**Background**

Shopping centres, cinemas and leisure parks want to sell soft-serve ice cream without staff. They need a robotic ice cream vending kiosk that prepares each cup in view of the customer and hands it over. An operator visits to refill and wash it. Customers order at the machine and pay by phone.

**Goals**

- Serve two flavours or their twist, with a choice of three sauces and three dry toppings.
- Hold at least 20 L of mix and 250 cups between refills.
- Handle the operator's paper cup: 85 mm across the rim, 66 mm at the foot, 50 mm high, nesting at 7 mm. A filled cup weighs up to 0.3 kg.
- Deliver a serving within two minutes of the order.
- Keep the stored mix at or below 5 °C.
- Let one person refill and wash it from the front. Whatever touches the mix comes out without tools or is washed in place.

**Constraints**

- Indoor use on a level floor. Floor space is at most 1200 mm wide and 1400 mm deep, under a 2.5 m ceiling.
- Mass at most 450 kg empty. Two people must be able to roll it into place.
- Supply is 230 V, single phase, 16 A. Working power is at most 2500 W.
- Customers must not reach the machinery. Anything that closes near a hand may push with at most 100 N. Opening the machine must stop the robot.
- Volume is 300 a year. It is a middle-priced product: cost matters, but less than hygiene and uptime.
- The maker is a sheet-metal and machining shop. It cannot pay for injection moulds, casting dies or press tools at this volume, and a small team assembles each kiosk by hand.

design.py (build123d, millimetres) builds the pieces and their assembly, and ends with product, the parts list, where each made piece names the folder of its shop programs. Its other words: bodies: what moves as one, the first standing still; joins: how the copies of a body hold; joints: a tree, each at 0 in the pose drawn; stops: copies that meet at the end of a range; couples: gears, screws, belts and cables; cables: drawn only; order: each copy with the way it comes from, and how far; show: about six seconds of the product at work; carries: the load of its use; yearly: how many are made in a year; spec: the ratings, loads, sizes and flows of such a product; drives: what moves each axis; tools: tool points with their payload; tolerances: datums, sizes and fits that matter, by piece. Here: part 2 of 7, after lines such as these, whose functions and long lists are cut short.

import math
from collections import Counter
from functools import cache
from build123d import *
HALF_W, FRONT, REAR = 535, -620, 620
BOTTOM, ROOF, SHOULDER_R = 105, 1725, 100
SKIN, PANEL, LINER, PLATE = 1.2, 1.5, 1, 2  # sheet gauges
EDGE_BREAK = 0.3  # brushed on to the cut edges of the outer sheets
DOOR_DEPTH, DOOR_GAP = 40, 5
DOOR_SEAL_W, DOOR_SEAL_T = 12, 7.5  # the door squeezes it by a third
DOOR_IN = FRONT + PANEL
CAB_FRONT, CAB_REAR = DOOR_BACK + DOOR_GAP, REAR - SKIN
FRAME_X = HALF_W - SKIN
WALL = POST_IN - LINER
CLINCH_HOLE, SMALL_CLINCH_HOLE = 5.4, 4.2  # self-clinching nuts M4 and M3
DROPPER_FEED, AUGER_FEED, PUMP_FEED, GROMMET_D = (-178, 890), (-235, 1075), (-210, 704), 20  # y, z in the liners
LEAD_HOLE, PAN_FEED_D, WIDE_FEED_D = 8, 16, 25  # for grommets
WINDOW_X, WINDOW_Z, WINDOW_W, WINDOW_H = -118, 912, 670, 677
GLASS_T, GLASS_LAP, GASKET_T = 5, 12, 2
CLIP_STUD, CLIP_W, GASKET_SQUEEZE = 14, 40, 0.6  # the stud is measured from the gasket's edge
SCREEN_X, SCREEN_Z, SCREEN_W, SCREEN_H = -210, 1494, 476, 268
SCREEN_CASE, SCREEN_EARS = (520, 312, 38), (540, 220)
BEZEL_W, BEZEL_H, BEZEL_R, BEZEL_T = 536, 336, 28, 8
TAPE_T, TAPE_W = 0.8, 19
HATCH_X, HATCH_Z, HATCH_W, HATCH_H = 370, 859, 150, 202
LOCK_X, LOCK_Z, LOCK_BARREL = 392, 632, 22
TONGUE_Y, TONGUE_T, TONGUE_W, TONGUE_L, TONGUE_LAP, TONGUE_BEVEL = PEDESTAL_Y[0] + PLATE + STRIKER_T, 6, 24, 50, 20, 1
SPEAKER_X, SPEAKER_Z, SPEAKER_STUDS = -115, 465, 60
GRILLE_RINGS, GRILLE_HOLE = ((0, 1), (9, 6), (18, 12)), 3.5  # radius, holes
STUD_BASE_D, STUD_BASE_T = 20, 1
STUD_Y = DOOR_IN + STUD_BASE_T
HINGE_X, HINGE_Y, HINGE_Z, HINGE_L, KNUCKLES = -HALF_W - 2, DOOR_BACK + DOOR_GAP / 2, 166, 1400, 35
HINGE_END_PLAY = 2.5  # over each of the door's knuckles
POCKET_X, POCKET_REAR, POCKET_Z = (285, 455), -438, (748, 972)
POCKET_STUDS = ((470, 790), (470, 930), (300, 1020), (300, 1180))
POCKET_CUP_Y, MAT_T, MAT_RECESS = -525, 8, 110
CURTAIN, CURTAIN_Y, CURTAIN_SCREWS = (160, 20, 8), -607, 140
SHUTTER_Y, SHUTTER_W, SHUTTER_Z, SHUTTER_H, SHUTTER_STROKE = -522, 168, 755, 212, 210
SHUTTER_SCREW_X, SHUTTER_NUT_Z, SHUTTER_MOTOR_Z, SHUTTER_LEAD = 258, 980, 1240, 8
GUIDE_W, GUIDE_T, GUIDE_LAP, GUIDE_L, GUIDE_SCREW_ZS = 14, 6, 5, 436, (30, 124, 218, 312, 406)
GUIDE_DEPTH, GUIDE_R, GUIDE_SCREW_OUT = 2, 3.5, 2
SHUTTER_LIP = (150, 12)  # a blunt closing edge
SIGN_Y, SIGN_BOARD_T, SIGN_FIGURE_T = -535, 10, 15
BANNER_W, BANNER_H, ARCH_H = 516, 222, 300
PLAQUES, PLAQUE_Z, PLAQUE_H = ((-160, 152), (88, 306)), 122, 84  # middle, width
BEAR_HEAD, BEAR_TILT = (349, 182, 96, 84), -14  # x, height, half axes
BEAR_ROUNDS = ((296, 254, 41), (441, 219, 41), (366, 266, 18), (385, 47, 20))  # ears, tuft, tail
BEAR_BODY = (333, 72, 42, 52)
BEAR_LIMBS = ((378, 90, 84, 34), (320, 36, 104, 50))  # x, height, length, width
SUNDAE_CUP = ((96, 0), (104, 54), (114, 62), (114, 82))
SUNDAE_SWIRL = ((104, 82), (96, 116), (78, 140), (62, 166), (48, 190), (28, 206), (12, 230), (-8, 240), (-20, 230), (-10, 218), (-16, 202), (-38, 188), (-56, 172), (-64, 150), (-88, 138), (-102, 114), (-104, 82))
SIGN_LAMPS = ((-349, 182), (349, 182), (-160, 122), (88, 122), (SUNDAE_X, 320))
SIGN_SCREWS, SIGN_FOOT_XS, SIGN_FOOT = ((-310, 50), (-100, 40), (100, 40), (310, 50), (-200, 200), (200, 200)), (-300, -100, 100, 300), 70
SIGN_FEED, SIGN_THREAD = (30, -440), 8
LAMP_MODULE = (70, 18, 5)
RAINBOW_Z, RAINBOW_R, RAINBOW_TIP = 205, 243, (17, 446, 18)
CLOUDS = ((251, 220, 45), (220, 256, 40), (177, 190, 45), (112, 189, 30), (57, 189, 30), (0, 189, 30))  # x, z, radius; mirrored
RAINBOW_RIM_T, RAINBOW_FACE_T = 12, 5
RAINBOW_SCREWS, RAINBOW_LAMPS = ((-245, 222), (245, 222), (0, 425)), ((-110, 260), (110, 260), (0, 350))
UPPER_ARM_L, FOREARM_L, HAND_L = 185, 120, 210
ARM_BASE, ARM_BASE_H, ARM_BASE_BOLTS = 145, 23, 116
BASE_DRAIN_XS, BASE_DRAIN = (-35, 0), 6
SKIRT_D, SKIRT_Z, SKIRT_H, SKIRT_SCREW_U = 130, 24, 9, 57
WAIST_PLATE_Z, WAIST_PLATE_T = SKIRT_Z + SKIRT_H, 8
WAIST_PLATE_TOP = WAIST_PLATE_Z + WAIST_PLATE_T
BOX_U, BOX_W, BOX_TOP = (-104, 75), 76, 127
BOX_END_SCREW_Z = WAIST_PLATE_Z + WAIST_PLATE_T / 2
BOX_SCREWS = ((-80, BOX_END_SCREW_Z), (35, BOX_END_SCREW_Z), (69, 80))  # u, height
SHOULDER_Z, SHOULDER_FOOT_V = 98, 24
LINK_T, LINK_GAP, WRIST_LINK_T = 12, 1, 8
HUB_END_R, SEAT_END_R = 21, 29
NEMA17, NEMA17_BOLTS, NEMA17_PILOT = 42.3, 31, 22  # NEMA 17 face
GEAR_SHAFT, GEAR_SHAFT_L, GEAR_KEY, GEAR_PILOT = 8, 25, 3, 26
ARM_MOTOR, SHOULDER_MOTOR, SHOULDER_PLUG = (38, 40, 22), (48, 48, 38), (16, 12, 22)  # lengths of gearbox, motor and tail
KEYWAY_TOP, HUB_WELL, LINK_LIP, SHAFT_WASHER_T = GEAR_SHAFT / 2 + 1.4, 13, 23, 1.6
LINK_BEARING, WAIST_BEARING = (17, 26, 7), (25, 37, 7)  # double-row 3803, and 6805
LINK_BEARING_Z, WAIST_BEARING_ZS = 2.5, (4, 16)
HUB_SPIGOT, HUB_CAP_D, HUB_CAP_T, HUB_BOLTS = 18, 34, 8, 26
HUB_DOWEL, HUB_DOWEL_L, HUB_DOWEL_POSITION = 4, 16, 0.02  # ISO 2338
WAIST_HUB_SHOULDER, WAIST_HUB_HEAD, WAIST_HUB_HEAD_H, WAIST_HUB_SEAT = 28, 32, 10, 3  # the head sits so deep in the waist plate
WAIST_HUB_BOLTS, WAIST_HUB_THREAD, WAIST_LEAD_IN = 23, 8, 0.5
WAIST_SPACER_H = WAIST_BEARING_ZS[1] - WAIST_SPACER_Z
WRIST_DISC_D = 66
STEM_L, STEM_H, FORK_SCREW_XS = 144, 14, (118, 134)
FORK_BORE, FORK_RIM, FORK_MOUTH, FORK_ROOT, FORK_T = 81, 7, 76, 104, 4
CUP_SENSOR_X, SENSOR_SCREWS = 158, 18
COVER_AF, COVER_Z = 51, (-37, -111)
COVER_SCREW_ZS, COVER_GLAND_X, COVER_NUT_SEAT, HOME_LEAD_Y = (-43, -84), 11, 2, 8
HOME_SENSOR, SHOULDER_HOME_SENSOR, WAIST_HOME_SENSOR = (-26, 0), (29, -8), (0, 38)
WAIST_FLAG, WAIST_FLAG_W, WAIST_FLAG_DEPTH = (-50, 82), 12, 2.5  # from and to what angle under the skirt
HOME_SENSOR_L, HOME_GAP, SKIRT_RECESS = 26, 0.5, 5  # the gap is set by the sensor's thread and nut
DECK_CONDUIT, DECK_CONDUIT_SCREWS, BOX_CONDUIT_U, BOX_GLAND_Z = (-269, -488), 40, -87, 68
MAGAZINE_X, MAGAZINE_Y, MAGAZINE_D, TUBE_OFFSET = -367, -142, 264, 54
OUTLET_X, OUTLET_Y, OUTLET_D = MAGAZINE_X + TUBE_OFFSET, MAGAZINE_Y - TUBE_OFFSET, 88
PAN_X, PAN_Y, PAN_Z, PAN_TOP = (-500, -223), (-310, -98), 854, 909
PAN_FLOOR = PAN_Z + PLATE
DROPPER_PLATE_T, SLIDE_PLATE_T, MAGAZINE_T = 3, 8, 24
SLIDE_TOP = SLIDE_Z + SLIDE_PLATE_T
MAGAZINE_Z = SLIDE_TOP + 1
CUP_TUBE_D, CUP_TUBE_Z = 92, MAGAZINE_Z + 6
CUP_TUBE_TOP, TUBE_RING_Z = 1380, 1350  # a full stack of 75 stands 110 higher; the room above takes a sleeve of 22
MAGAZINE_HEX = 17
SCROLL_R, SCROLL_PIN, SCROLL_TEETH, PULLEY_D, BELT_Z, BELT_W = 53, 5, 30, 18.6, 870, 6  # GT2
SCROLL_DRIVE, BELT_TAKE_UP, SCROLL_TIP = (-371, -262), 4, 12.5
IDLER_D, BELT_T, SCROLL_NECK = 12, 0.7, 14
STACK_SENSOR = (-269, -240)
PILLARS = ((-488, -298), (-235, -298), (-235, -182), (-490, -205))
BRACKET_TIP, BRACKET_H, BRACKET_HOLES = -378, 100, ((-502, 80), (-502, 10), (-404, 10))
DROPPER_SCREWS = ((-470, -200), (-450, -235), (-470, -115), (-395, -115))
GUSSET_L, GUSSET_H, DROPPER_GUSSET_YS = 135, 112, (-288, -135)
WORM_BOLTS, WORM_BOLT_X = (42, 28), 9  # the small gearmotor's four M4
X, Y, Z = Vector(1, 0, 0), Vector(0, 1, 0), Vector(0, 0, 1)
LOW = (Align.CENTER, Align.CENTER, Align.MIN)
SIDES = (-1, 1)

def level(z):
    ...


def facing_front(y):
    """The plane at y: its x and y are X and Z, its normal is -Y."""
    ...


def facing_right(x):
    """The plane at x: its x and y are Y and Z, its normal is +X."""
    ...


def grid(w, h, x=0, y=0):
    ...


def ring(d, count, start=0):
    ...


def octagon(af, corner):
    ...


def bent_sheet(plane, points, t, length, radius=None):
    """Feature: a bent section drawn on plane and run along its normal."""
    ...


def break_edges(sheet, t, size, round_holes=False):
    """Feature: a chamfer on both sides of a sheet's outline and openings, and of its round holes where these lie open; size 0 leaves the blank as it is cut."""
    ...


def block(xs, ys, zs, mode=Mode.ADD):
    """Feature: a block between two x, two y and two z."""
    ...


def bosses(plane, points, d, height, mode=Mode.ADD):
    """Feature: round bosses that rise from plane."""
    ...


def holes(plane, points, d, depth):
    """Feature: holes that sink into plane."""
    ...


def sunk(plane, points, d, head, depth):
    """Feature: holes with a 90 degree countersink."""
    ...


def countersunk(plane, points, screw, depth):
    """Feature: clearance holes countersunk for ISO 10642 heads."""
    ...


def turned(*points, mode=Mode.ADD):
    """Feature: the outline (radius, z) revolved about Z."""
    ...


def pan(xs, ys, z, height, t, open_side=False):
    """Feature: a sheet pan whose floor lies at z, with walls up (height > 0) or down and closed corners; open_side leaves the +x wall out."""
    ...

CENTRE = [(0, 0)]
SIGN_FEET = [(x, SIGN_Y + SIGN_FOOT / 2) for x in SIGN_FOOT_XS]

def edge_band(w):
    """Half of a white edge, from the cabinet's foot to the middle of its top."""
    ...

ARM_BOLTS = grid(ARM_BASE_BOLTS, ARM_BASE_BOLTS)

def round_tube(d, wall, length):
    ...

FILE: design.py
def grommet(hole, t):
    """For a hole in sheet that lies under z = 0."""
    r, bore, barb = hole / 2, hole / 2 - min(3, hole / 5), 0.07 * hole
    with BuildPart() as ring:
        turned((bore, -t - 2), (r, -t - 2), (r + barb, -t), (r, -t), (r, 0), (r + 3, 0), (r + 3, 2), (bore, 2))
    return ring.part


def make_cable_clamp():
    with BuildPart() as clamp:
        block((0, 2), (-9, 14), (-10, 10))
        block((2, 33), (-5, 5), (-4, 4))
        block((5.5, 31), (-2.8, 2.8), (-4, 4), Mode.SUBTRACT)
    return clamp.part


# ---------------------------------------------------------------- door

GLASS_W, GLASS_H = WINDOW_W + 2 * GLASS_LAP, WINDOW_H + 2 * GLASS_LAP
GASKET_DEPTH = GLASS_T + 2 * GASKET_T
SCREEN_STUDS = grid(*SCREEN_EARS, SCREEN_X, SCREEN_Z)
SPEAKER_POINTS = [(SPEAKER_X + s * SPEAKER_STUDS / 2, SPEAKER_Z) for s in SIDES]
DOOR_EARTH, REAR_EARTH = (-440, 230), (-470, 260)
BEZEL_FEED = (SCREEN_X + BEZEL_W / 2 + 1, SCREEN_Z)
RAINBOW_FEED = (0, 290)


def make_door_face(edge_break=EDGE_BREAK):
    with BuildPart() as face:
        with BuildSketch() as outline:
            with Locations((0, (ROOF + BOTTOM) / 2)):
                Rectangle(2 * HALF_W, ROOF - BOTTOM)
            fillet(outline.vertices().group_by(Axis.Y)[-1], SHOULDER_R)
            for x, z, w, h in ((WINDOW_X, WINDOW_Z, WINDOW_W, WINDOW_H), (SCREEN_X, SCREEN_Z, SCREEN_W + 2, SCREEN_H + 2), (HATCH_X, HATCH_Z, HATCH_W, HATCH_H)):
                with Locations((x, z)):
                    RectangleRounded(w, h, 2, mode=Mode.SUBTRACT)
            with Locations((LOCK_X, LOCK_Z)):
                SlotOverall(LOCK_BARREL + 8.4, LOCK_BARREL + 0.4, rotation=90, mode=Mode.SUBTRACT)
        extrude(amount=PANEL)
        holes(level(PANEL), [(SPEAKER_X + x, SPEAKER_Z + z) for r, n in GRILLE_RINGS for x, z in ring(2 * r, n)], GRILLE_HOLE, PANEL)
        holes(level(PANEL), RAINBOW_SCREWS, 5, PANEL)
        holes(level(PANEL), [RAINBOW_FEED], LEAD_HOLE, PANEL)
        holes(level(PANEL), [BEZEL_FEED], 3.5, PANEL)
        break_edges(face, PANEL, edge_break, round_holes=True)
    return face.part


def make_door_rim(edge_break=EDGE_BREAK):
    with BuildPart() as rim:
        add(edge_band(DOOR_DEPTH))
        break_edges(rim, SKIN, edge_break)
    return rim.part


def make_door_sill(edge_break=EDGE_BREAK):
    with BuildPart() as sill:
        Box(2 * FRAME_X, DOOR_DEPTH, SKIN, align=LOW)
        break_edges(sill, SKIN, edge_break)
    return sill.part


def hinge_leaf(way):
    """A leaf of the piano hinge; way = 1 is the cabinet's, on whose top knuckle the pin's head lies.
    The door's knuckles are the shorter ones: they stand on the cabinet's, and have their end play above."""
    step = HINGE_L / KNUCKLES
    knuckle = step - 0.1 - HINGE_END_PLAY * (way < 0)
    with BuildPart() as leaf:
        block((3.2, 21), (way * (DOOR_GAP / 2 - 1.5), way * DOOR_GAP / 2), (0, HINGE_L))
        with Locations(*[(0, 0, k * step + 0.05) for k in range(way < 0, KNUCKLES, 2)]):
            Cylinder(3, knuckle, align=LOW)
            block((0, 4), (way * (DOOR_GAP / 2 - 1.5), way * DOOR_GAP / 2), (0, knuckle))
        holes(level(HINGE_L), CENTRE, 3.1, HINGE_L)
    return leaf.part


def make_hinge_pin():
    with BuildPart() as pin:
        turned((0, 0), (1, 0), (1.5, 2), (1.5, HINGE_L), (2.4, HINGE_L), (2.4, HINGE_L + 2), (0, HINGE_L + 2))
    return pin.part


def make_door_seal():
    """Runs on the cabinet's front edge, up the lock's side and over the roof to the hinge."""
    edge = [(HALF_W, BOTTOM), (HALF_W, ROOF), (-HALF_W, ROOF), (-HALF_W, HINGE_Z + HINGE_L + 10)]
    with BuildPart() as seal:
        bent_sheet(facing_front(CAB_FRONT), edge, DOOR_SEAL_W, DOOR_SEAL_T, SHOULDER_R - DOOR_SEAL_W)
    return seal.part


def make_window():
    with BuildPart() as glass:
        Box(GLASS_W, GLASS_H, GLASS_T, align=LOW)
    return glass.part


def make_window_gasket():
    with BuildPart() as gasket:
        Box(GLASS_W + 2 * GASKET_T, GLASS_H + 2 * GASKET_T, GASKET_DEPTH, align=LOW)
        Box(WINDOW_W + 2, WINDOW_H + 2, GASKET_DEPTH, align=LOW, mode=Mode.SUBTRACT)
        with Locations((0, 0, GASKET_T)):
            Box(GLASS_W, GLASS_H, GLASS_T, align=LOW, mode=Mode.SUBTRACT)
    return gasket.part


def make_window_clip():
    """A stiff Z: its web locates the pane, and its toe squeezes the gasket's two lips by 15%."""
    step, rise = -CLIP_STUD, GASKET_DEPTH - STUD_BASE_T - GASKET_SQUEEZE
    with BuildPart() as clip:
        bent_sheet(facing_front(CLIP_W / 2), [(step - GLASS_LAP, rise), (step, rise), (step, 0), (8, 0)], PANEL, CLIP_W)
        holes(level(PANEL), CENTRE, 6, PANEL)
    return clip.part


def make_screen_case():
    w, h, depth = SCREEN_CASE
    with BuildPart() as case:
        Box(w, h, depth, align=LOW)
        with GridLocations(*SCREEN_EARS, 2, 2):
            Box(22, 30, 2, align=LOW)
        holes(level(2), grid(*SCREEN_EARS), 6, 2)
        Box(SCREEN_W + 8, SCREEN_H + 8, 4, align=LOW, mode=Mode.SUBTRACT)
        holes(level(depth), grid(100, 100), 4, 9)  # VESA 100
    return case.part


def make_screen_glass():
    with BuildPart() as glass:
        Box(SCREEN_W + 5, SCREEN_H + 5, 4, align=LOW)
    return glass.part


def make_computer():
    with BuildPart() as computer:
        Box(116, 116, 2, align=LOW)
        Box(140, 84, 28, align=LOW)
        holes(level(2), grid(100, 100), 4.5, 2)  # VESA 100
    return computer.part


def make_bezel():
    with BuildPart() as bezel:
        with BuildSketch():
            RectangleRounded(BEZEL_W, BEZEL_H, BEZEL_R)
            RectangleRounded(SCREEN_W + 2, SCREEN_H + 2, 2, mode=Mode.SUBTRACT)
        extrude(amount=BEZEL_T)
    return bezel.part


def make_bezel_tape():
    with BuildPart() as tape:
        with BuildSketch():
            RectangleRounded(BEZEL_W - 2, BEZEL_H - 2, BEZEL_R - 1)
            offset(amount=-TAPE_W, mode=Mode.SUBTRACT)
        extrude(amount=TAPE_T)
    return tape.part


def make_bezel_light():
    with BuildPart() as strip:
        with BuildSketch():
            RectangleRounded(BEZEL_W + 8, BEZEL_H + 8, BEZEL_R + 4)
            RectangleRounded(BEZEL_W, BEZEL_H, BEZEL_R, mode=Mode.SUBTRACT)
        extrude(amount=6)
    return strip.part


def make_speaker():
    with BuildPart() as speaker:
        with BuildSketch():
            SlotOverall(SPEAKER_STUDS + 14, 20)
            Circle(25)
        extrude(amount=2)
        turned((0, 2), (24, 2), (14, 14), (16, 14), (16, 24), (0, 24))
        turned((0, 0), (22, 0), (8, 9), (0, 7), mode=Mode.SUBTRACT)
        holes(level(2), [(s * SPEAKER_STUDS / 2, 0) for s in SIDES], 6, 2)
    return speaker.part


LOCK_DEPTH = TONGUE_Y - FRONT


def make_lock_body():
    """Pop-out T-handle lock; z = 0 is the door's face."""
    with BuildPart() as body:
        block((-20, 20), (-43, 52), (0, 18))
        chamfer(body.faces().sort_by(Axis.Z)[-1].edges(), 5)
        with BuildSketch():
            SlotOverall(LOCK_BARREL + 8, LOCK_BARREL, rotation=90)
        extrude(amount=-PANEL + 0.1)
        bosses(level(-30), CENTRE, LOCK_BARREL, 30)
        holes(level(18), CENTRE, 14.1, 48)
        with BuildSketch(level(4)):  # the quarter turn's stops
            Circle(11)
            Polygon((-2, 2), (-2, -12), (12, -12), (12, 2), align=None, mode=Mode.INTERSECT)
        extrude(amount=4.2, mode=Mode.SUBTRACT)
    return body.part


def make_lock_handle():
    with BuildPart() as handle:
        block((-12, 12), (-36, 45), (18.1, 23))
        chamfer(handle.faces().sort_by(Axis.Z)[-1].edges(), 1.5)
        bosses(level(-LOCK_DEPTH), CENTRE, 14, LOCK_DEPTH + 25)
        block((-2, 2), (-10.5, 0), (4.1, 8.1))
        block((-4, 4), (-4, 4), (-LOCK_DEPTH - TONGUE_T + 0.2, -LOCK_DEPTH))
        block((-0.8, 0.8), (-4, 4), (20, 25), Mode.SUBTRACT)
        holes(level(-LOCK_DEPTH + 10), CENTRE, 4, 10 + TONGUE_T)
    return handle.part


def make_lock_nut():
    return hex_nut(LOCK_BARREL, 36, 5)


def make_lock_tongue():
    with BuildPart() as tongue:
        with BuildSketch():
            with Locations((TONGUE_L / 2 - TONGUE_W / 4, 0)):
                SlotOverall(TONGUE_L + TONGUE_W / 2, TONGUE_W)
            Rectangle(8.2, 8.2, mode=Mode.SUBTRACT)
        extrude(amount=TONGUE_T)
        chamfer(tongue.faces().sort_by(Axis.Z)[-1].outer_wire().edges(), TONGUE_BEVEL)
    return tongue.part


def make_pocket_wall():
    (x0, x1), (z0, z1) = POCKET_X, POCKET_Z
    with BuildPart() as wall:
        bent_sheet(level(z0), [(x0, POCKET_REAR), (x1, POCKET_REAR), (x1, STUD_Y), (x1 + 26, STUD_Y)], PANEL, z1 - z0)
        holes(facing_front(STUD_Y), POCKET_STUDS[:2], 6, PANEL)
    return wall.part


CURTAIN_HOLES = [(s * CURTAIN_SCREWS / 2, 0) for s in SIDES]


def make_pocket_floor():
    with BuildPart() as floor:
        block(POCKET_X, (DOOR_IN, POCKET_REAR), (0, PANEL))
        fillet(floor.edges().filter_by(Axis.Z), 2)
        holes(level(PANEL), [(HATCH_X + x, CURTAIN_Y) for x, _ in CURTAIN_HOLES], 3.4, PANEL)
        holes(level(PANEL), [(HATCH_X, CURTAIN_Y)], LEAD_HOLE, PANEL)
    return floor.part


def make_pocket_roof():
    with BuildPart() as roof:
        add(make_pocket_floor())
        holes(level(PANEL), [(HATCH_X, SHUTTER_Y + s * SENSOR_SCREWS / 2) for s in SIDES], 3.4, PANEL)
        holes(level(PANEL), [(HATCH_X + 25, SHUTTER_Y)], 8, PANEL)
    return roof.part


def make_cup_mat():
    front = CURTAIN_Y + CURTAIN[1] / 2
    with BuildPart() as mat:
        with BuildSketch():
            with Locations((sum(POCKET_X) / 2, (front + POCKET_REAR) / 2)):
                RectangleRounded(POCKET_X[1] - POCKET_X[0] - 1, POCKET_REAR - front - 1, 4)
        extrude(amount=MAT_T)
        holes(level(MAT_T), [(HATCH_X, POCKET_CUP_Y)], MAT_RECESS, 2)
    return mat.part


def make_light_curtain():
    """One bar lies behind the hatch's sill and one behind its head; the beams stand between them."""
    length, w, t = CURTAIN
    with BuildPart() as bar:
        Box(length, w, t, align=LOW)
        block((5 - length / 2, length / 2 - 5), (-3, 3), (t - 0.5, t), Mode.SUBTRACT)
        holes(level(6), CURTAIN_HOLES, 3, 6)
    return bar.part


SHUTTER_WALL = POCKET_X[0] - PLATE
GUIDE_OFFSET = SHUTTER_W / 2 + 0.5 - GUIDE_LAP + GUIDE_W / 2
GUIDE_SCREWS = [(SHUTTER_Y + s * (GUIDE_OFFSET + GUIDE_SCREW_OUT), POCKET_Z[0] + z) for s in SIDES for z in GUIDE_SCREW_ZS]
NEMA17_HOLES = grid(NEMA17_BOLTS, NEMA17_BOLTS)


def make_shutter_frame():
    x, z0, rear = SHUTTER_WALL, POCKET_Z[0], POCKET_REAR + 10
    with BuildPart() as frame:
        block((x, x + PLATE), (STUD_Y + 2 * PLATE, rear), (z0, SHUTTER_MOTOR_Z - 20))
        block((x, x + PLATE), (DOOR_IN, rear), (z0, POCKET_Z[1] + 15))
        bent_sheet(level(POCKET_Z[1] + 20), [(x, rear), (x, STUD_Y), (x + 28, STUD_Y)], PLATE, SHUTTER_MOTOR_Z - POCKET_Z[1] - 40)
        bent_sheet(facing_front(SHUTTER_Y + 30), [(x + PLATE, SHUTTER_MOTOR_Z - 30), (x + PLATE, SHUTTER_MOTOR_Z), (x - 50, SHUTTER_MOTOR_Z)], PLATE, 60)
        with BuildSketch(facing_right(x)):
            with Locations((SHUTTER_Y, HATCH_Z)):
                RectangleRounded(SHUTTER_W - 16, HATCH_H - 2, 4)
        extrude(amount=PLATE, mode=Mode.SUBTRACT)
        holes(facing_right(x + PLATE), GUIDE_SCREWS, 3.4, PLATE)
        holes(facing_front(STUD_Y), POCKET_STUDS[2:], 6, PLATE)
        holes(level(SHUTTER_MOTOR_Z), [(SHUTTER_SCREW_X, SHUTTER_Y)], NEMA17_PILOT + 0.3, PLATE)
        holes(level(SHUTTER_MOTOR_Z), grid(NEMA17_BOLTS, NEMA17_BOLTS, SHUTTER_SCREW_X, SHUTTER_Y), 3.4, PLATE)
    return frame.part


def make_shutter():
    x = SHUTTER_WALL - 0.2
    with BuildPart() as shutter:
        with BuildSketch(facing_right(x)):
            with Locations((SHUTTER_Y, SHUTTER_Z + SHUTTER_H / 2)):
                RectangleRounded(SHUTTER_W, SHUTTER_H, 4)
        extrude(amount=-PANEL)
        w, lip = SHUTTER_LIP
        block((x - PANEL, x), (SHUTTER_Y - w / 2 - 2, SHUTTER_Y + w / 2 + 2), (SHUTTER_Z, SHUTTER_Z + 3 * PANEL), Mode.SUBTRACT)
        bent_sheet(facing_front(SHUTTER_Y + w / 2), [(x - lip, SHUTTER_Z), (x, SHUTTER_Z), (x, SHUTTER_Z + 50)], PANEL, w)
        bent_sheet(facing_front(SHUTTER_Y + 20), [(x, SHUTTER_Z + 100), (x, SHUTTER_NUT_Z), (SHUTTER_SCREW_X - 15, SHUTTER_NUT_Z)], PANEL, 40)
        holes(level(SHUTTER_NUT_Z), [(SHUTTER_SCREW_X, SHUTTER_Y)], 10.6, PANEL)
        holes(level(SHUTTER_NUT_Z), [(SHUTTER_SCREW_X, SHUTTER_Y + s * 9) for s in SIDES], 3.4, PANEL)
    return shutter.part


def make_shutter_guide():
    with BuildPart() as guide:
        Box(GUIDE_L, GUIDE_W, GUIDE_T, align=LOW)
        with BuildSketch(level(GUIDE_T)):
            with Locations((0, GUIDE_W / 2 - GUIDE_LAP + 10)):
                RectangleRounded(SHUTTER_H + SHUTTER_STROKE, 20, GUIDE_R)
        extrude(amount=-GUIDE_DEPTH, mode=Mode.SUBTRACT)
        holes(level(GUIDE_T), [(z - GUIDE_L / 2, -GUIDE_SCREW_OUT) for z in GUIDE_SCREW_ZS], 3.4, GUIDE_T)
    return guide.part


def stepper_case(z0, z1):
    """Feature: the square body of a 42 mm stepper."""
    extrude(level(z0) * octagon(NEMA17, 4), amount=z1 - z0)


def make_shutter_motor():
    with BuildPart() as motor:
        stepper_case(-58, 0)
        bosses(level(0), CENTRE, NEMA17_PILOT, 2)
        holes(level(2), CENTRE, 8.1, 42)
        holes(level(-8), CENTRE, 22.4, 12)
        holes(level(0), NEMA17_HOLES, 3, 5)
    return motor.part


def make_shutter_screw():
    with BuildPart() as screw:
        bosses(level(-39.9), CENTRE, 8, 339.9)
        bosses(level(-19.9), CENTRE, 22, 11.8)
    return screw.part


def make_shutter_nut():
    with BuildPart() as nut:
        turned((4.05, -8), (5.1, -8), (5.1, 0), (12.5, 0), (12.5, 6), (4.05, 6))
        holes(level(6), [(0, s * 9) for s in SIDES], 3, 6)
    return nut.part


def photo_sensor(lens):
    """The lens lies in the plane given."""
    with BuildPart() as sensor:
        Box(14, 26, 9, align=LOW)
        chamfer(sensor.edges().filter_by(Axis.Z), 1.5)
        holes(level(7), [(0, s * SENSOR_SCREWS / 2) for s in SIDES], 3, 7)
        holes(lens, CENTRE, 6, 1)
    return sensor.part


def make_photo_sensor():
    return photo_sensor(Plane((7, 0, 4.5), z_dir=X))


def make_pocket_sensor():
    """Looks down from the pocket's roof at the cup's place."""
    return photo_sensor(level(9))


# ---------------------------------------------------------------- signs


def rounded_corners(sketch, r):
    """The sketch with its sharp corners rounded."""
    face = sketch.face()
    ends = [(e.position_at(u), e.tangent_at(u)) for e in face.outer_wire().edges() for u in (0, 1)]
    sharp = [v for v in face.outer_wire().vertices() if abs(Vector.dot(*[t for p, t in ends if (p - Vector(v)).length < 1e-4])) < 0.99]
    return face.fillet_2d(r, sharp)


def rainbow_outline():
    with BuildSketch() as outline:
        with Locations((0, RAINBOW_Z)):
            Circle(RAINBOW_R)
        with Locations((0, CLOUDS[-1][1] + 8)):
            Rectangle(3 * RAINBOW_R, RAINBOW_R * 2, align=(Align.CENTER, Align.MIN), mode=Mode.INTERSECT)
        for x, z, r in [RAINBOW_TIP, *CLOUDS, *[(-x, z, r) for x, z, r in CLOUDS[:-1]]]:
            with Locations((x, z)):
                Circle(r)
    return rounded_corners(outline.sketch, 4)


def make_rainbow_rim():
    with BuildPart() as rim:
        extrude(rainbow_outline(), amount=RAINBOW_RIM_T, dir=Z)
        with BuildSketch() as room:
            with Locations((0, RAINBOW_Z)):
                Circle(RAINBOW_R - 35)
                Rectangle(2 * RAINBOW_R, RAINBOW_R, align=(Align.CENTER, Align.MIN), mode=Mode.INTERSECT)
            fillet(room.vertices(), 15)
        extrude(amount=RAINBOW_RIM_T, mode=Mode.SUBTRACT)
        holes(level(RAINBOW_RIM_T), RAINBOW_SCREWS, 4, RAINBOW_RIM_T)
    return rim.part


def make_rainbow_face():
    with BuildPart() as face:
        extrude(rainbow_outline(), amount=RAINBOW_FACE_T, dir=Z)
    return face.part


def sign_outline():
    """Banner and arch, with lobes that back the bears and the sundae."""
    with BuildSketch() as outline:
        with BuildLine():
            ThreePointArc((-BANNER_W / 2, BANNER_H), (0, ARCH_H), (BANNER_W / 2, BANNER_H))
            Polyline((BANNER_W / 2, BANNER_H), (BEAR_BODY[0] + 10, BANNER_H - 40), (BEAR_BODY[0] + 10, 4), (-BEAR_BODY[0] - 10, 4), (-BEAR_BODY[0] - 10, BANNER_H - 40), (-BANNER_W / 2, BANNER_H))
        make_face()
        with Locations(*[(s * BEAR_HEAD[0], BEAR_HEAD[1]) for s in SIDES]):
            Circle(72)
        with Locations(SIGN_LAMPS[-1]):
            Circle(62)
    return outline.sketch


def make_sign_back(edge_break=EDGE_BREAK):
    foot = SIGN_FOOT_XS[-1] + 25
    with BuildPart() as back:
        extrude(sign_outline(), amount=-PLATE, dir=Z)
        fillet(back.edges().filter_by(Axis.Z).sort_by(Axis.Y)[-2:], PLATE)  # the roots of the sundae's lobe
        block((-HALF_W, HALF_W), (0, 3 * PLATE), (-PLATE, 0), Mode.SUBTRACT)
        bent_sheet(facing_right(-foot), [(0, -SIGN_FOOT), (0, 0), (30, 0)][::-1], PLATE, 2 * foot)
        holes(Plane.ZX.offset(PLATE), [(SIGN_Y - y, x) for x, y in SIGN_FEET], 5.5, PLATE)
        holes(level(0), SIGN_SCREWS, 4, PLATE)
        holes(level(0), [(x, z - 16) for x, z in SIGN_LAMPS], 9, PLATE)
        break_edges(back, PLATE, edge_break)
    return back.part


def make_sign_board():
    with BuildPart() as board:
        extrude(sign_outline(), amount=SIGN_BOARD_T, dir=Z)
        with BuildSketch():
            with Locations(*SIGN_LAMPS):
                RectangleRounded(LAMP_MODULE[0] + 10, 46, 6)
        extrude(amount=SIGN_BOARD_T, mode=Mode.SUBTRACT)
        holes(level(SIGN_THREAD), SIGN_SCREWS, 3, SIGN_THREAD)
    return board.part


def make_bear():
    with BuildSketch() as outline:
        with Locations(BEAR_HEAD[:2]):
            Ellipse(*BEAR_HEAD[2:], rotation=BEAR_TILT)
        with Locations(BEAR_BODY[:2]):
            Ellipse(*BEAR_BODY[2:])
        for x, z, r in BEAR_ROUNDS:
            with Locations((x, z)):
                Circle(r)
        for x, z, length, w in BEAR_LIMBS:
            with Locations((x, z)):
                SlotOverall(length, w)
    with BuildPart() as bear:
        extrude(Face(outline.sketch.face().outer_wire()), amount=SIGN_FIGURE_T, dir=Z)
    return bear.part


def make_sundae():
    with BuildPart() as sundae:
        with BuildSketch():
            with BuildLine():
                Polyline(SUNDAE_SWIRL[-1], *[(-x, z) for x, z in SUNDAE_CUP[::-1]], *SUNDAE_CUP, SUNDAE_SWIRL[0])
                Spline(*SUNDAE_SWIRL)
            make_face()
        extrude(amount=SIGN_FIGURE_T, dir=Z)
    return sundae.part


def plaque(w, lobes):
    """The raised ground of a word, one lobe to a letter."""
    with BuildPart() as word:
        with BuildSketch():
            Rectangle(w - 40, PLAQUE_H - 16)
            with GridLocations(w / lobes, 1, lobes, 1):
                RectangleRounded(w / lobes + 4, PLAQUE_H, 22)
        extrude(amount=SIGN_FIGURE_T)
    return word.part


def make_short_plaque():
    return plaque(PLAQUES[0][1], 3)


def make_long_plaque():
    return plaque(PLAQUES[1][1], 5)


def make_led_module():
    with BuildPart() as module:
        Box(LAMP_MODULE[0], LAMP_MODULE[1], LAMP_MODULE[2] - 2, align=LOW)
        bosses(level(0), [(k * 22, 0) for k in (-1, 0, 1)], 10, LAMP_MODULE[2])
    return module.part


# ---------------------------------------------------------------- arm


def gearmotor_part(which, gearbox, motor, tail):
    """Closed-loop stepper with a planetary gearbox; z = 0 is its face. tail holds the brake, the encoder and the driver."""
    back, end = -gearbox - motor, -gearbox - motor - tail
    with BuildPart() as part:
        if which == "gearbox":
            stepper_case(-10, 0)
            bosses(level(-gearbox), CENTRE, 42, gearbox)
            stepper_case(-gearbox, 8 - gearbox)
            bosses(level(0), CENTRE, GEAR_PILOT, 2)
            turned((0, 2), (9.7, 2), (9.7, 0), (8.55, 0), (8.55, -12), (16, -12), (16, 4 - gearbox), (4, 4 - gearbox), (4, -gearbox), (0, -gearbox), mode=Mode.SUBTRACT)
            holes(level(0), NEMA17_HOLES, 3, 10)
        elif which == "output":
            turned((0, GEAR_SHAFT_L), (GEAR_SHAFT / 2 - 0.5, GEAR_SHAFT_L), (GEAR_SHAFT / 2, GEAR_SHAFT_L - 0.5), (GEAR_SHAFT / 2, 2), (8.5, 2), (8.5, -12.1), (15, -12.1), (15, -17), (0, -17))
            bosses(level(5 - gearbox), ring(19.4, 3), 12, gearbox - 22)
            block((0, GEAR_SHAFT / 2 + 1.2), (-GEAR_KEY / 2, GEAR_KEY / 2), (5, GEAR_SHAFT_L - 2))
            holes(level(GEAR_SHAFT_L), CENTRE, 4, 11)
        elif which == "stator":
            stepper_case(end, -gearbox)
            turned((0, -gearbox), (2.55, -gearbox), (2.55, -gearbox - 8), (11.2, -gearbox - 8), (11.2, back + 8), (2.55, back + 8), (2.55, end + 8), (12, end + 8), (12, end + 4), (0, end + 4), mode=Mode.SUBTRACT)
            holes(Plane.ZY.offset(NEMA17 / 2), [(z, 0) for z in COVER_SCREW_ZS if z < -gearbox], 3, 6)
        else:
            turned((0, -17.5), (3.5, -17.5), (3.5, 5 - gearbox), (2.5, 5 - gearbox), (2.5, -gearbox - 8.1), (11, -gearbox - 8.1), (11, back + 8.1), (2.5, back + 8.1), (2.5, end + 6.5), (11, end + 6.5), (11, end + 5.5), (0, end + 5.5))
    return part.part


def make_arm_gearmotor(which):
    with BuildPart() as part:
        add(gearmotor_part(which, *ARM_MOTOR))
        if which == "stator":  # the bus cable's two sockets
            holes(level(3 - sum(ARM_MOTOR)), [(s * COVER_GLAND_X, 0) for s in SIDES], 8, 3)
    return part.part


def make_shoulder_gearmotor(which):
    with BuildPart() as part:
        add(gearmotor_part(which, *SHOULDER_MOTOR))
        if which == "stator":  # the bus cable's T-plug
            with Locations((0, 0, -sum(SHOULDER_MOTOR) - SHOULDER_PLUG[2] / 2)):
                Box(*SHOULDER_PLUG)
    return part.part


def bearing_ring(size, outer):
    bore, d, w = size
    band = (d - bore) * 0.16
    with BuildPart() as race:
        r0, r1 = (bore / 2 + band + 0.05, d / 2) if outer else (bore / 2, bore / 2 + band)
        turned((r0, 0), (r1, 0), (r1, w), (r0, w))
        if outer:  # the seals lie below the rings' faces
            for z in (0.3, w):
                holes(level(z), CENTRE, d - 2 * band, 0.3)
    return race.part


def make_arm_base():
    low, high = WAIST_BEARING_ZS
    with BuildPart() as base:
        with BuildSketch():
            RectangleRounded(ARM_BASE, ARM_BASE, 4)
        extrude(amount=ARM_BASE_H)
        r = WAIST_BEARING[1] / 2
        turned((0, 0), (GEAR_PILOT / 2, 0), (GEAR_PILOT / 2, 2), (r - 2, 2), (r - 2, low), (r, low), (r, ARM_BASE_H - 0.4), (r + 0.4, ARM_BASE_H), (0, ARM_BASE_H), mode=Mode.SUBTRACT)
        holes(level(ARM_BASE_H), NEMA17_HOLES, 3.4, ARM_BASE_H)
        holes(Plane.YX, ARM_BOLTS, 6, 14)
        holes(level(ARM_BASE_H), [WAIST_HOME_SENSOR], 5, ARM_BASE_H)
        with BuildSketch():  # drains for what runs under the skirt
            with Locations(*[(x, -ARM_BASE / 2) for x in BASE_DRAIN_XS]):
                SlotOverall(2 * BASE_DRAIN, BASE_DRAIN, rotation=90)
        extrude(amount=ARM_BASE_H, mode=Mode.SUBTRACT)
    return base.part


def make_bearing_spacer():
    with BuildPart() as spacer:
        r, h = WAIST_BEARING[1] / 2, WAIST_SPACER_H
        turned((r - 2, 0), (r - 0.1, 0), (r - 0.1, h), (r - 2, h))
    return spacer.part


def make_inner_spacer():
    """Stops the lower bearing's inner ring as it is pressed on; it is paired in length with the spacer between the outer rings."""
    with BuildPart() as spacer:
        bore, r, h = WAIST_BEARING[0] / 2 + 0.1, WAIST_HUB_SHOULDER / 2, WAIST_SPACER_H
        turned((bore, 0), (r, 0), (r, h), (bore, h))
    return spacer.part


def make_bearing_retainer():
    with BuildPart() as retainer:
        bosses(level(0), CENTRE, 56, PLATE)
        holes(level(PLATE), CENTRE, WAIST_BEARING[1] - 4, PLATE)
        holes(level(PLATE), NEMA17_HOLES, 3.4, PLATE)
    return retainer.part


def keyed_bore(z0, z1):
    """Feature: the bore and DIN 6885 keyway for a gearbox's shaft."""
    holes(level(z1), CENTRE, GEAR_SHAFT + 0.02, z1 - z0)
    block((0, KEYWAY_TOP), (-GEAR_KEY / 2, GEAR_KEY / 2), (z0, z1), Mode.SUBTRACT)


WAIST_HUB_HOLES = ring(WAIST_HUB_BOLTS, 4, 45)
HUB_HOLES = ring(HUB_BOLTS, 4, 45)
HUB_DOWELS = ring(HUB_BOLTS, 2, 90)


def make_waist_hub():
    """Takes both bearings on the bench. Its head is narrower than their outer rings, so that a sleeve presses these into the base,
    and the retainer passes over it. The shaft screw draws its nose on to the gearbox's collar, and so loads no bearing."""
    r, shoulder, head, c = WAIST_BEARING[0] / 2, WAIST_HUB_SHOULDER / 2, WAIST_HUB_HEAD / 2 - 0.02, WAIST_LEAD_IN
    top = WAIST_PLATE_Z + WAIST_HUB_SEAT
    neck = top - WAIST_HUB_HEAD_H
    with BuildPart() as hub:
        turned((0, 2), (8, 2), (8, 3), (r - c, 3), (r, 3 + c), (r, ARM_BASE_H), (shoulder, ARM_BASE_H), (shoulder, neck), (head - c, neck), (head, neck + c), (head, top - c), (head - c, top), (0, top))
        keyed_bore(2, top)
        holes(level(top), CENTRE, HUB_WELL, top - GEAR_SHAFT_L - 1)
        holes(level(top), WAIST_HUB_HOLES, 4, WAIST_HUB_THREAD)
    return hub.part


def make_skirt():
    r, bore = SKIRT_D / 2, WAIST_HUB_HEAD / 2 + 1
    with BuildPart() as skirt:
        turned((50, 0), (r - 0.5, 0), (r, 0.5), (r, SKIRT_H - 0.5), (r - 0.5, SKIRT_H), (bore, SKIRT_H), (bore, SKIRT_RECESS), (50, SKIRT_RECESS))
        holes(level(SKIRT_H), [(s * SKIRT_SCREW_U, 0) for s in SIDES], 4, SKIRT_H)
        with BuildSketch(level(SKIRT_RECESS)):  # the home sensor's flag, over half of the waist's range
            with BuildLine() as flag:
                CenterArc((0, 0), WAIST_HOME_SENSOR[1], WAIST_FLAG[0], WAIST_FLAG[1] - WAIST_FLAG[0])
            SlotArc(flag.edge(), WAIST_FLAG_W)
        extrude(amount=WAIST_FLAG_DEPTH, dir=Z, mode=Mode.SUBTRACT)
    return skirt.part

def make_face_seal():
    """Its lip is drawn free; the base bends it by 0.5."""
    with BuildPart() as seal:
        turned((45, 5), (45, 2), (47.5, 1.5), (45, -1.5), (46, -1.5), (50, 2), (50, 5))
    return seal.part


SHOULDER_U = BOX_U[1] - LINK_T
BOX_IN = BOX_W / 2 - PANEL
SHOULDER_FEET = [(SHOULDER_U + LINK_T / 2, s * SHOULDER_FOOT_V) for s in SIDES]


def make_waist_plate():
    t = WAIST_PLATE_T
    with BuildPart() as plate:
        block((BOX_U[0] + PANEL, BOX_U[1]), (-BOX_IN, BOX_IN), (0, t))
        sunk(Plane.YX, CENTRE, WAIST_HUB_HEAD, WAIST_HUB_HEAD + 2 * WAIST_LEAD_IN, WAIST_HUB_SEAT)
        holes(level(t), WAIST_HUB_HOLES, 4.5, t)
        holes(level(t), [(s * SKIRT_SCREW_U, 0) for s in SIDES], 4.5, t)
        holes(level(t), SHOULDER_FEET, 5.5, t)
        for s in SIDES:
            holes(Plane((0, s * BOX_IN, 0), x_dir=X, z_dir=s * Y), [(u, -s * (z - WAIST_PLATE_Z)) for u, z in BOX_SCREWS[:2]], 3, 7)
        holes(facing_right(BOX_U[0] + PANEL + 7), [(0, BOX_END_SCREW_Z - WAIST_PLATE_Z)], 3, 7)
    return plate.part


def bearing_seat(x, sensor):
    """Feature: a joint's seat in a 12 mm plate: one bore for the gearbox's pilot and the bearing, a lip, the gearbox's screws and the home sensor."""
    at, depth = Plane((x, 0, LINK_T)), LINK_BEARING_Z + LINK_BEARING[2]
    holes(at, CENTRE, LINK_LIP, LINK_T)
    holes(at.offset(depth - LINK_T), CENTRE, LINK_BEARING[1], depth)
    countersunk(at, NEMA17_HOLES, 3, LINK_T)
    holes(at, [sensor], 5, LINK_T)


def make_shoulder_plate():
    foot, top = WAIST_PLATE_TOP - SHOULDER_Z, BOX_TOP - PANEL - SHOULDER_Z
    with BuildPart() as plate:
        block((-BOX_IN, BOX_IN), (foot, top), (0, LINK_T))
        fillet(plate.edges().filter_by(Axis.Z).group_by(Axis.Y)[-1], 2)
        bearing_seat(0, SHOULDER_HOME_SENSOR)
        holes(facing_front(foot), [(s * SHOULDER_FOOT_V, LINK_T / 2) for s in SIDES], 5, 11)
        for s in SIDES:
            holes(Plane((s * BOX_IN, BOX_SCREWS[2][1] - SHOULDER_Z, LINK_T / 2), z_dir=s * X), CENTRE, 3, 7)
    return plate.part


def make_box_cover():
    with BuildPart() as cover:
        pan(BOX_U, (-BOX_W / 2, BOX_W), BOX_TOP, WAIST_PLATE_Z - BOX_TOP, PANEL, open_side=True)
        split(bisect_by=facing_front(BOX_IN))
        holes(facing_front(-BOX_W / 2), BOX_SCREWS, 3.4, PANEL)
        holes(facing_right(BOX_U[0] + PANEL), [(0, BOX_END_SCREW_Z)], 3.4, PANEL)
        holes(level(BOX_TOP), [(BOX_CONDUIT_U, 0)], 20.4, PANEL)
    return cover.part


def make_box_side():
    with BuildPart() as side:
        block(BOX_U, (BOX_IN, BOX_W / 2), (WAIST_PLATE_Z, BOX_TOP))
        fillet(side.edges().filter_by(Axis.Y).group_by(Axis.Z)[-1].sort_by(Axis.X)[0], 2 * PANEL)
        holes(facing_front(BOX_IN), BOX_SCREWS, 3.4, PANEL)
        holes(facing_front(BOX_IN), [(BOX_CONDUIT_U, BOX_GLAND_Z)], 12.4, PANEL)
    return side.part


def link(length):
    with BuildPart() as plate:
        lean = math.asin((SEAT_END_R - HUB_END_R) / length)
        flank = [(x - r * math.sin(lean), r * math.cos(lean)) for x, r in ((0, HUB_END_R), (length, SEAT_END_R))]
        with BuildSketch():
            with BuildLine():
                Line(*flank)
                ThreePointArc(flank[1], (length + SEAT_END_R, 0), (flank[1][0], -flank[1][1]))
                Line(*[(x, -y) for x, y in flank])
                ThreePointArc(flank[0], (-HUB_END_R, 0), (flank[0][0], -flank[0][1]))
            make_face()
        extrude(amount=LINK_T, dir=Z)
        holes(level(LINK_T), CENTRE, HUB_SPIGOT, LINK_T)
        holes(level(LINK_T), HUB_HOLES, 3, LINK_T)
        holes(level(LINK_T), HUB_DOWELS, HUB_DOWEL, LINK_T)
        bearing_seat(length, HOME_SENSOR)
    return plate.part


def make_upper_arm():
    return link(UPPER_ARM_L)


def make_forearm():
    return link(FOREARM_L)


def make_joint_hub():
    """z = 0 is the left face of the link that it carries. The shaft screw draws its nose on to the gearbox's collar;
    it slides in the bearing until its retaining compound sets, and so loads no ball."""
    r, spigot, cap, top, nose = LINK_BEARING[0] / 2 - 0.015, HUB_SPIGOT / 2 - 0.02, HUB_CAP_D / 2, LINK_T + HUB_CAP_T, 2 - LINK_T - LINK_GAP
    with BuildPart() as hub:
        turned((0, nose), (r - 0.3, nose), (r, nose + 0.3), (r, -2.5), (spigot, -1.5), (spigot, LINK_T), (cap, LINK_T), (cap, top - 1), (cap - 1, top), (0, top))
        keyed_bore(nose, top)
        holes(level(top), CENTRE, HUB_WELL, HUB_CAP_T - 1)
        holes(level(top), HUB_HOLES, 3.4, HUB_CAP_T)
        holes(level(top), HUB_HOLES, 6, 3.5)
        holes(level(LINK_T + 5.5), HUB_DOWELS, HUB_DOWEL + 0.02, 5.5)
        with Locations(level(LINK_T + 5.5)), Locations(*HUB_DOWELS):  # the drill's point
            Cone(HUB_DOWEL / 2 - 0.1, 0, 0.7, align=LOW, mode=Mode.SUBTRACT)
    return hub.part


def make_wrist_link():
    with BuildPart() as wrist:
        with BuildSketch() as outline:
            Circle(HUB_END_R + 1)
            Polygon((0, -STEM_H - 6), (60, -STEM_H), (STEM_L, -STEM_H + 4), (STEM_L, 0), (60, 0), (0, 16), align=None)
        extrude(amount=WRIST_LINK_T)
        holes(level(WRIST_LINK_T), CENTRE, HUB_SPIGOT, WRIST_LINK_T)
        holes(level(WRIST_LINK_T), HUB_HOLES, 3, WRIST_LINK_T)
        holes(level(WRIST_LINK_T), HUB_DOWELS, HUB_DOWEL, WRIST_LINK_T)
        holes(Plane.ZX, [(WRIST_LINK_T / 2, x) for x in FORK_SCREW_XS], 3, STEM_H)
    return wrist.part


def make_wrist_disc():
    t = LINK_T - WRIST_LINK_T
    with BuildPart() as disc:
        bosses(level(0), CENTRE, WRIST_DISC_D, t)
        holes(level(t), CENTRE, HUB_SPIGOT + 0.3, t)
        holes(level(t), HUB_HOLES, 3.4, t)
        holes(level(t), HUB_DOWELS, HUB_DOWEL + 0.2, t)
    return disc.part


def make_fork():
    r = FORK_BORE / 2 + FORK_RIM
    lean = math.asin((r - 6) / (HAND_L - FORK_ROOT - 6))
    with BuildPart() as fork:
        with BuildSketch() as outline:
            with Locations((HAND_L, 0)):
                Circle(r)
            with Locations((FORK_ROOT + 6, 0)):
                Circle(6)
            flank = [(x - k * math.sin(lean), k * math.cos(lean)) for x, k in ((FORK_ROOT + 6, 6), (HAND_L, r))]
            Polygon(*[(x, -y) for x, y in flank], *flank[::-1], align=None)
            with Locations((HAND_L, 0)):
                Circle(FORK_BORE / 2, mode=Mode.SUBTRACT)
                Rectangle(FORK_BORE, FORK_MOUTH, align=(Align.MIN, Align.CENTER), mode=Mode.SUBTRACT)
            fillet(outline.vertices().group_by(Axis.X)[-1], 1.5)
        extrude(amount=FORK_T)
        countersunk(level(FORK_T), [(x, 0) for x in FORK_SCREW_XS], 3, FORK_T)
        countersunk(level(FORK_T), [(CUP_SENSOR_X, s * SENSOR_SCREWS / 2) for s in SIDES], 3, FORK_T)
    return fork.part


def make_motor_cover():
    near, far = COVER_Z
    with BuildPart() as cover:
        extrude(level(far) * octagon(COVER_AF, 9), amount=near - far)
        chamfer(cover.faces().sort_by(Axis.Z)[0].edges(), 3)
        extrude(level(far + 5) * octagon(NEMA17 + 0.6, 4), amount=near - far, mode=Mode.SUBTRACT)
        holes(level(far + 5), [(s * COVER_GLAND_X, 0) for s in SIDES], 12.4, 5)
        with BuildSketch(level(far + COVER_NUT_SEAT)), GridLocations(2 * COVER_GLAND_X, 1, 2, 1):  # pockets for the glands' nuts
            RegularPolygon(7.8, 6, major_radius=False, rotation=90)
        extrude(amount=4, mode=Mode.SUBTRACT)
        block((-NEMA17 / 2 - 2.6, 0), (HOME_LEAD_Y - 1.5, HOME_LEAD_Y + 1.5), (far + 5, near), Mode.SUBTRACT)
        holes(Plane.ZY.offset(COVER_AF / 2), [(z, 0) for z in COVER_SCREW_ZS], 3.4, 5)
        holes(Plane.ZY.offset(COVER_AF / 2), [(z, 0) for z in COVER_SCREW_ZS], 6.4, 2)
    return cover.part


def conduit_gland(thread, d, h, bore):
    """Nylon conduit gland; its thread points to -z."""
    with BuildPart() as gland:
        turned((bore / 2, -6), (thread / 2, -6), (thread / 2, 0), (d / 2, 0), (d / 2, h - 1), (d / 2 - 1, h), (bore / 2, h))
        with BuildSketch():
            RegularPolygon(d / 2 + 0.5, 6, major_radius=False)
            Circle(bore / 2, mode=Mode.SUBTRACT)
        extrude(amount=4)
    return gland.part


def make_small_gland():
    return conduit_gland(12, 16, 12, 8)


def make_large_gland():
    return conduit_gland(20, 27, 32, 15)


def make_deck_gland():
    with BuildPart() as gland:
        with BuildSketch():
            RectangleRounded(DECK_CONDUIT_SCREWS + 12, DECK_CONDUIT_SCREWS + 12, 5)
        extrude(amount=4)
        bosses(level(0), CENTRE, 28, 41)
        chamfer(gland.edges().sort_by(Axis.Z)[-1], 1)
        bosses(level(-5), CENTRE, 21.6, 5)
        holes(level(41), CENTRE, 19, 46)
        holes(level(4), grid(DECK_CONDUIT_SCREWS, DECK_CONDUIT_SCREWS), 4.5, 4)
    return gland.part


def make_sensor_nut():
    with BuildPart() as nut:
        with Locations(Rot(0, 0, 30)):
            add(hex_nut(5, 8, 2.5))
    return nut.part


def make_home_sensor():
    with BuildPart() as sensor:
        bosses(level(-HOME_SENSOR_L), CENTRE, 5, HOME_SENSOR_L)
    return sensor.part


# ---------------------------------------------------------------- cup dropper

WORM_HOLES = grid(*WORM_BOLTS, WORM_BOLT_X)
SCROLLS = [(OUTLET_X + x, OUTLET_Y + y) for x, y in ring(2 * SCROLL_R, 4)]
SCROLL_MOTOR_HOLES = grid(*WORM_BOLTS, SCROLL_DRIVE[0] - WORM_BOLT_X, SCROLL_DRIVE[1])
MAGAZINE_MOTOR_HOLES = grid(*WORM_BOLTS, MAGAZINE_X - WORM_BOLT_X, MAGAZINE_Y)
CUP_TUBES = grid(2 * TUBE_OFFSET, 2 * TUBE_OFFSET)
# Two idlers press the belt's back in on its way to the motor, so that it wraps each scroll by a quarter turn.
BELT_ALONG, BELT_OUT, IDLER_REACH = (X - Y).normalized(), (-X - Y).normalized(), (PULLEY_D + IDLER_D) / 2 + BELT_T
BELT_NECK = Vector(SCROLL_DRIVE) - BELT_OUT * (Vector(SCROLL_DRIVE) - Vector(SCROLLS[2])).dot(BELT_OUT)
IDLERS = [tuple(BELT_NECK + (BELT_OUT + BELT_ALONG * s) * IDLER_REACH)[:2] for s in SIDES]
STACK_SENSOR_HOLES = [(STACK_SENSOR[0] + x, STACK_SENSOR[1] + y) for x, y in ring(SENSOR_SCREWS, 2, 45)]


def make_worm_motor():
    with BuildPart() as motor:
        block((-20, 38), (-20, 20), (-28, 0))
        fillet(motor.edges().filter_by(Axis.Z), 4)
        bosses(facing_right(38), [(0, -16)], 30, 57)
        turned((0, 0), (4.05, 0), (4.05, -8), (14, -8), (14, -20), (0, -20), mode=Mode.SUBTRACT)
        holes(level(0), WORM_HOLES, 4, 11)
    return motor.part


def make_worm_motor_shaft():
    with BuildPart() as shaft:
        turned((0, 15), (3.5, 15), (4, 14.5), (4, -8.1), (13.5, -8.1), (13.5, -19.9), (0, -19.9))
        block((3, 5), (-4, 4), (2, 15), Mode.SUBTRACT)
    return shaft.part


def make_dropper_bracket():
    """A shelf with a pointed cheek in front, welded to the left wall."""
    y0, y1 = PAN_Y[0] - PLATE - 1, PAN_Y[1] + PLATE + 1
    with BuildPart() as bracket:
        bent_sheet(facing_right(-WALL), [(y0, BRACKET_H), (y0, -PLATE), (y1, -PLATE), (y1, 10)], PLATE, BRACKET_TIP + WALL)
        with BuildSketch(facing_front(y1)):
            Polygon((-WALL + 16, BRACKET_H), (BRACKET_TIP - 4, 10), (BRACKET_TIP, 10), (BRACKET_TIP, BRACKET_H), align=None)
        extrude(amount=y1 - y0, mode=Mode.SUBTRACT)
        holes(facing_front(y0), BRACKET_HOLES, 4, PLATE)
        holes(level(0), DROPPER_SCREWS, 5.5, PLATE)
        holes(level(0), SCROLL_MOTOR_HOLES[:2], 10 + BELT_TAKE_UP, PLATE)
    return bracket.part


def make_gusset():
    with BuildPart() as gusset:
        with BuildSketch():
            Polygon((0, 0), (0, -GUSSET_H), (8, -GUSSET_H), (GUSSET_L, -10), (GUSSET_L, 0), align=None)
        extrude(amount=PLATE / 2, both=True)
    return gusset.part


def make_dropper_pan():
    with BuildPart() as box:
        pan(PAN_X, PAN_Y, 0, PAN_TOP - PAN_Z - 0.5, PLATE)
        holes(level(PLATE), [(OUTLET_X, OUTLET_Y)], OUTLET_D, PLATE)
        holes(level(PLATE), SCROLLS, SCROLL_PIN + 0.3, PLATE)
        with BuildSketch(), Locations(*SCROLL_MOTOR_HOLES):  # the motor slides to tension the belt
            SlotCenterToCenter(BELT_TAKE_UP, 4.5)
        extrude(amount=PLATE, mode=Mode.SUBTRACT)
        holes(level(PLATE), DROPPER_SCREWS, CLINCH_HOLE, PLATE)
        holes(level(PLATE), IDLERS, 4.2, PLATE)
        holes(level(PLATE), STACK_SENSOR_HOLES, 3.4, PLATE)
        holes(facing_right(PAN_X[0] + PLATE), [(DROPPER_FEED[0], DROPPER_FEED[1] - PAN_Z)], PAN_FEED_D, PLATE)
    return box.part


def make_dropper_pillar():
    with BuildPart() as pillar:
        bosses(level(0), CENTRE, 8, PAN_TOP - PAN_FLOOR)
        holes(level(PAN_TOP - PAN_FLOOR), CENTRE, 3, 8)
    return pillar.part


def make_dropper_plate():
    t = DROPPER_PLATE_T
    with BuildPart() as plate:
        block(PAN_X, PAN_Y, (0, t))
        fillet(plate.edges().filter_by(Axis.Z), 3)
        holes(level(t), [(OUTLET_X, OUTLET_Y)], OUTLET_D, t)
        holes(level(t), SCROLLS, SCROLL_PIN + 0.3, t)
        holes(level(t), [(MAGAZINE_X, MAGAZINE_Y)], 12, t)
        holes(level(t), MAGAZINE_MOTOR_HOLES, 4.5, t)
        holes(level(t), PILLARS, 3.4, t)
    return plate.part


def make_slide_plate():
    """The stacks ride on it until they reach the outlet. The heads of the motor's screws locate it, so it lifts off for washing."""
    t = SLIDE_PLATE_T
    with BuildPart() as plate:
        bosses(level(0), CENTRE, MAGAZINE_D, t)
        holes(level(t), [(TUBE_OFFSET, -TUBE_OFFSET)], OUTLET_D, t)
        holes(level(t), CENTRE, 22, t)
        holes(level(t), grid(*WORM_BOLTS, -WORM_BOLT_X), 7.5, t)
    return plate.part


def make_magazine_disc():
    with BuildPart() as disc:
        bosses(level(0), CENTRE, MAGAZINE_D, MAGAZINE_T)
        holes(level(MAGAZINE_T), CUP_TUBES, OUTLET_D, MAGAZINE_T)
        holes(level(MAGAZINE_T), CUP_TUBES, CUP_TUBE_D + 0.2, MAGAZINE_Z + MAGAZINE_T - CUP_TUBE_Z)
        with BuildSketch():
            RegularPolygon(MAGAZINE_HEX / 2 + 0.1, 6, major_radius=False, rotation=30)
        extrude(amount=MAGAZINE_T, mode=Mode.SUBTRACT)
    return disc.part


def make_magazine_hub():
    with BuildPart() as hub:
        with BuildSketch():
            RegularPolygon(MAGAZINE_HEX / 2, 6, major_radius=False, rotation=30)
        extrude(amount=26)
        holes(level(26), CENTRE, 8.02, 26)
        holes(facing_right(MAGAZINE_HEX / 2), [(0, 5)], 4, MAGAZINE_HEX / 2)
    return hub.part


def make_thrust_washer():
    with BuildPart() as washer:
        turned((11, 0), (30, 0), (30, MAGAZINE_Z - SLIDE_TOP), (11, MAGAZINE_Z - SLIDE_TOP))
    return washer.part


def make_cup_tube():
    return round_tube(CUP_TUBE_D, (CUP_TUBE_D - OUTLET_D) / 2, CUP_TUBE_TOP - CUP_TUBE_Z)


def make_tube_ring():
    with BuildPart() as spider:
        bosses(level(0), CENTRE, MAGAZINE_D, 5)
        holes(level(5), CUP_TUBES, CUP_TUBE_D + 0.2, 5)
    return spider.part


def pulley_teeth(z):
    """Feature: the grooves of a 30-tooth GT2 pulley."""
    bosses(level(z), ring(PULLEY_D - 0.4, SCROLL_TEETH), 1.1, BELT_W + 0.6, Mode.SUBTRACT)


def scroll_section(angle, low, high):
    root = PULLEY_D / 2 - 1
    return Face(Wire.make_polygon([(root, 0, low), (SCROLL_TIP, 0, low), (SCROLL_TIP, 0, high), (root, 0, high)])).rotate(Axis.Z, angle)
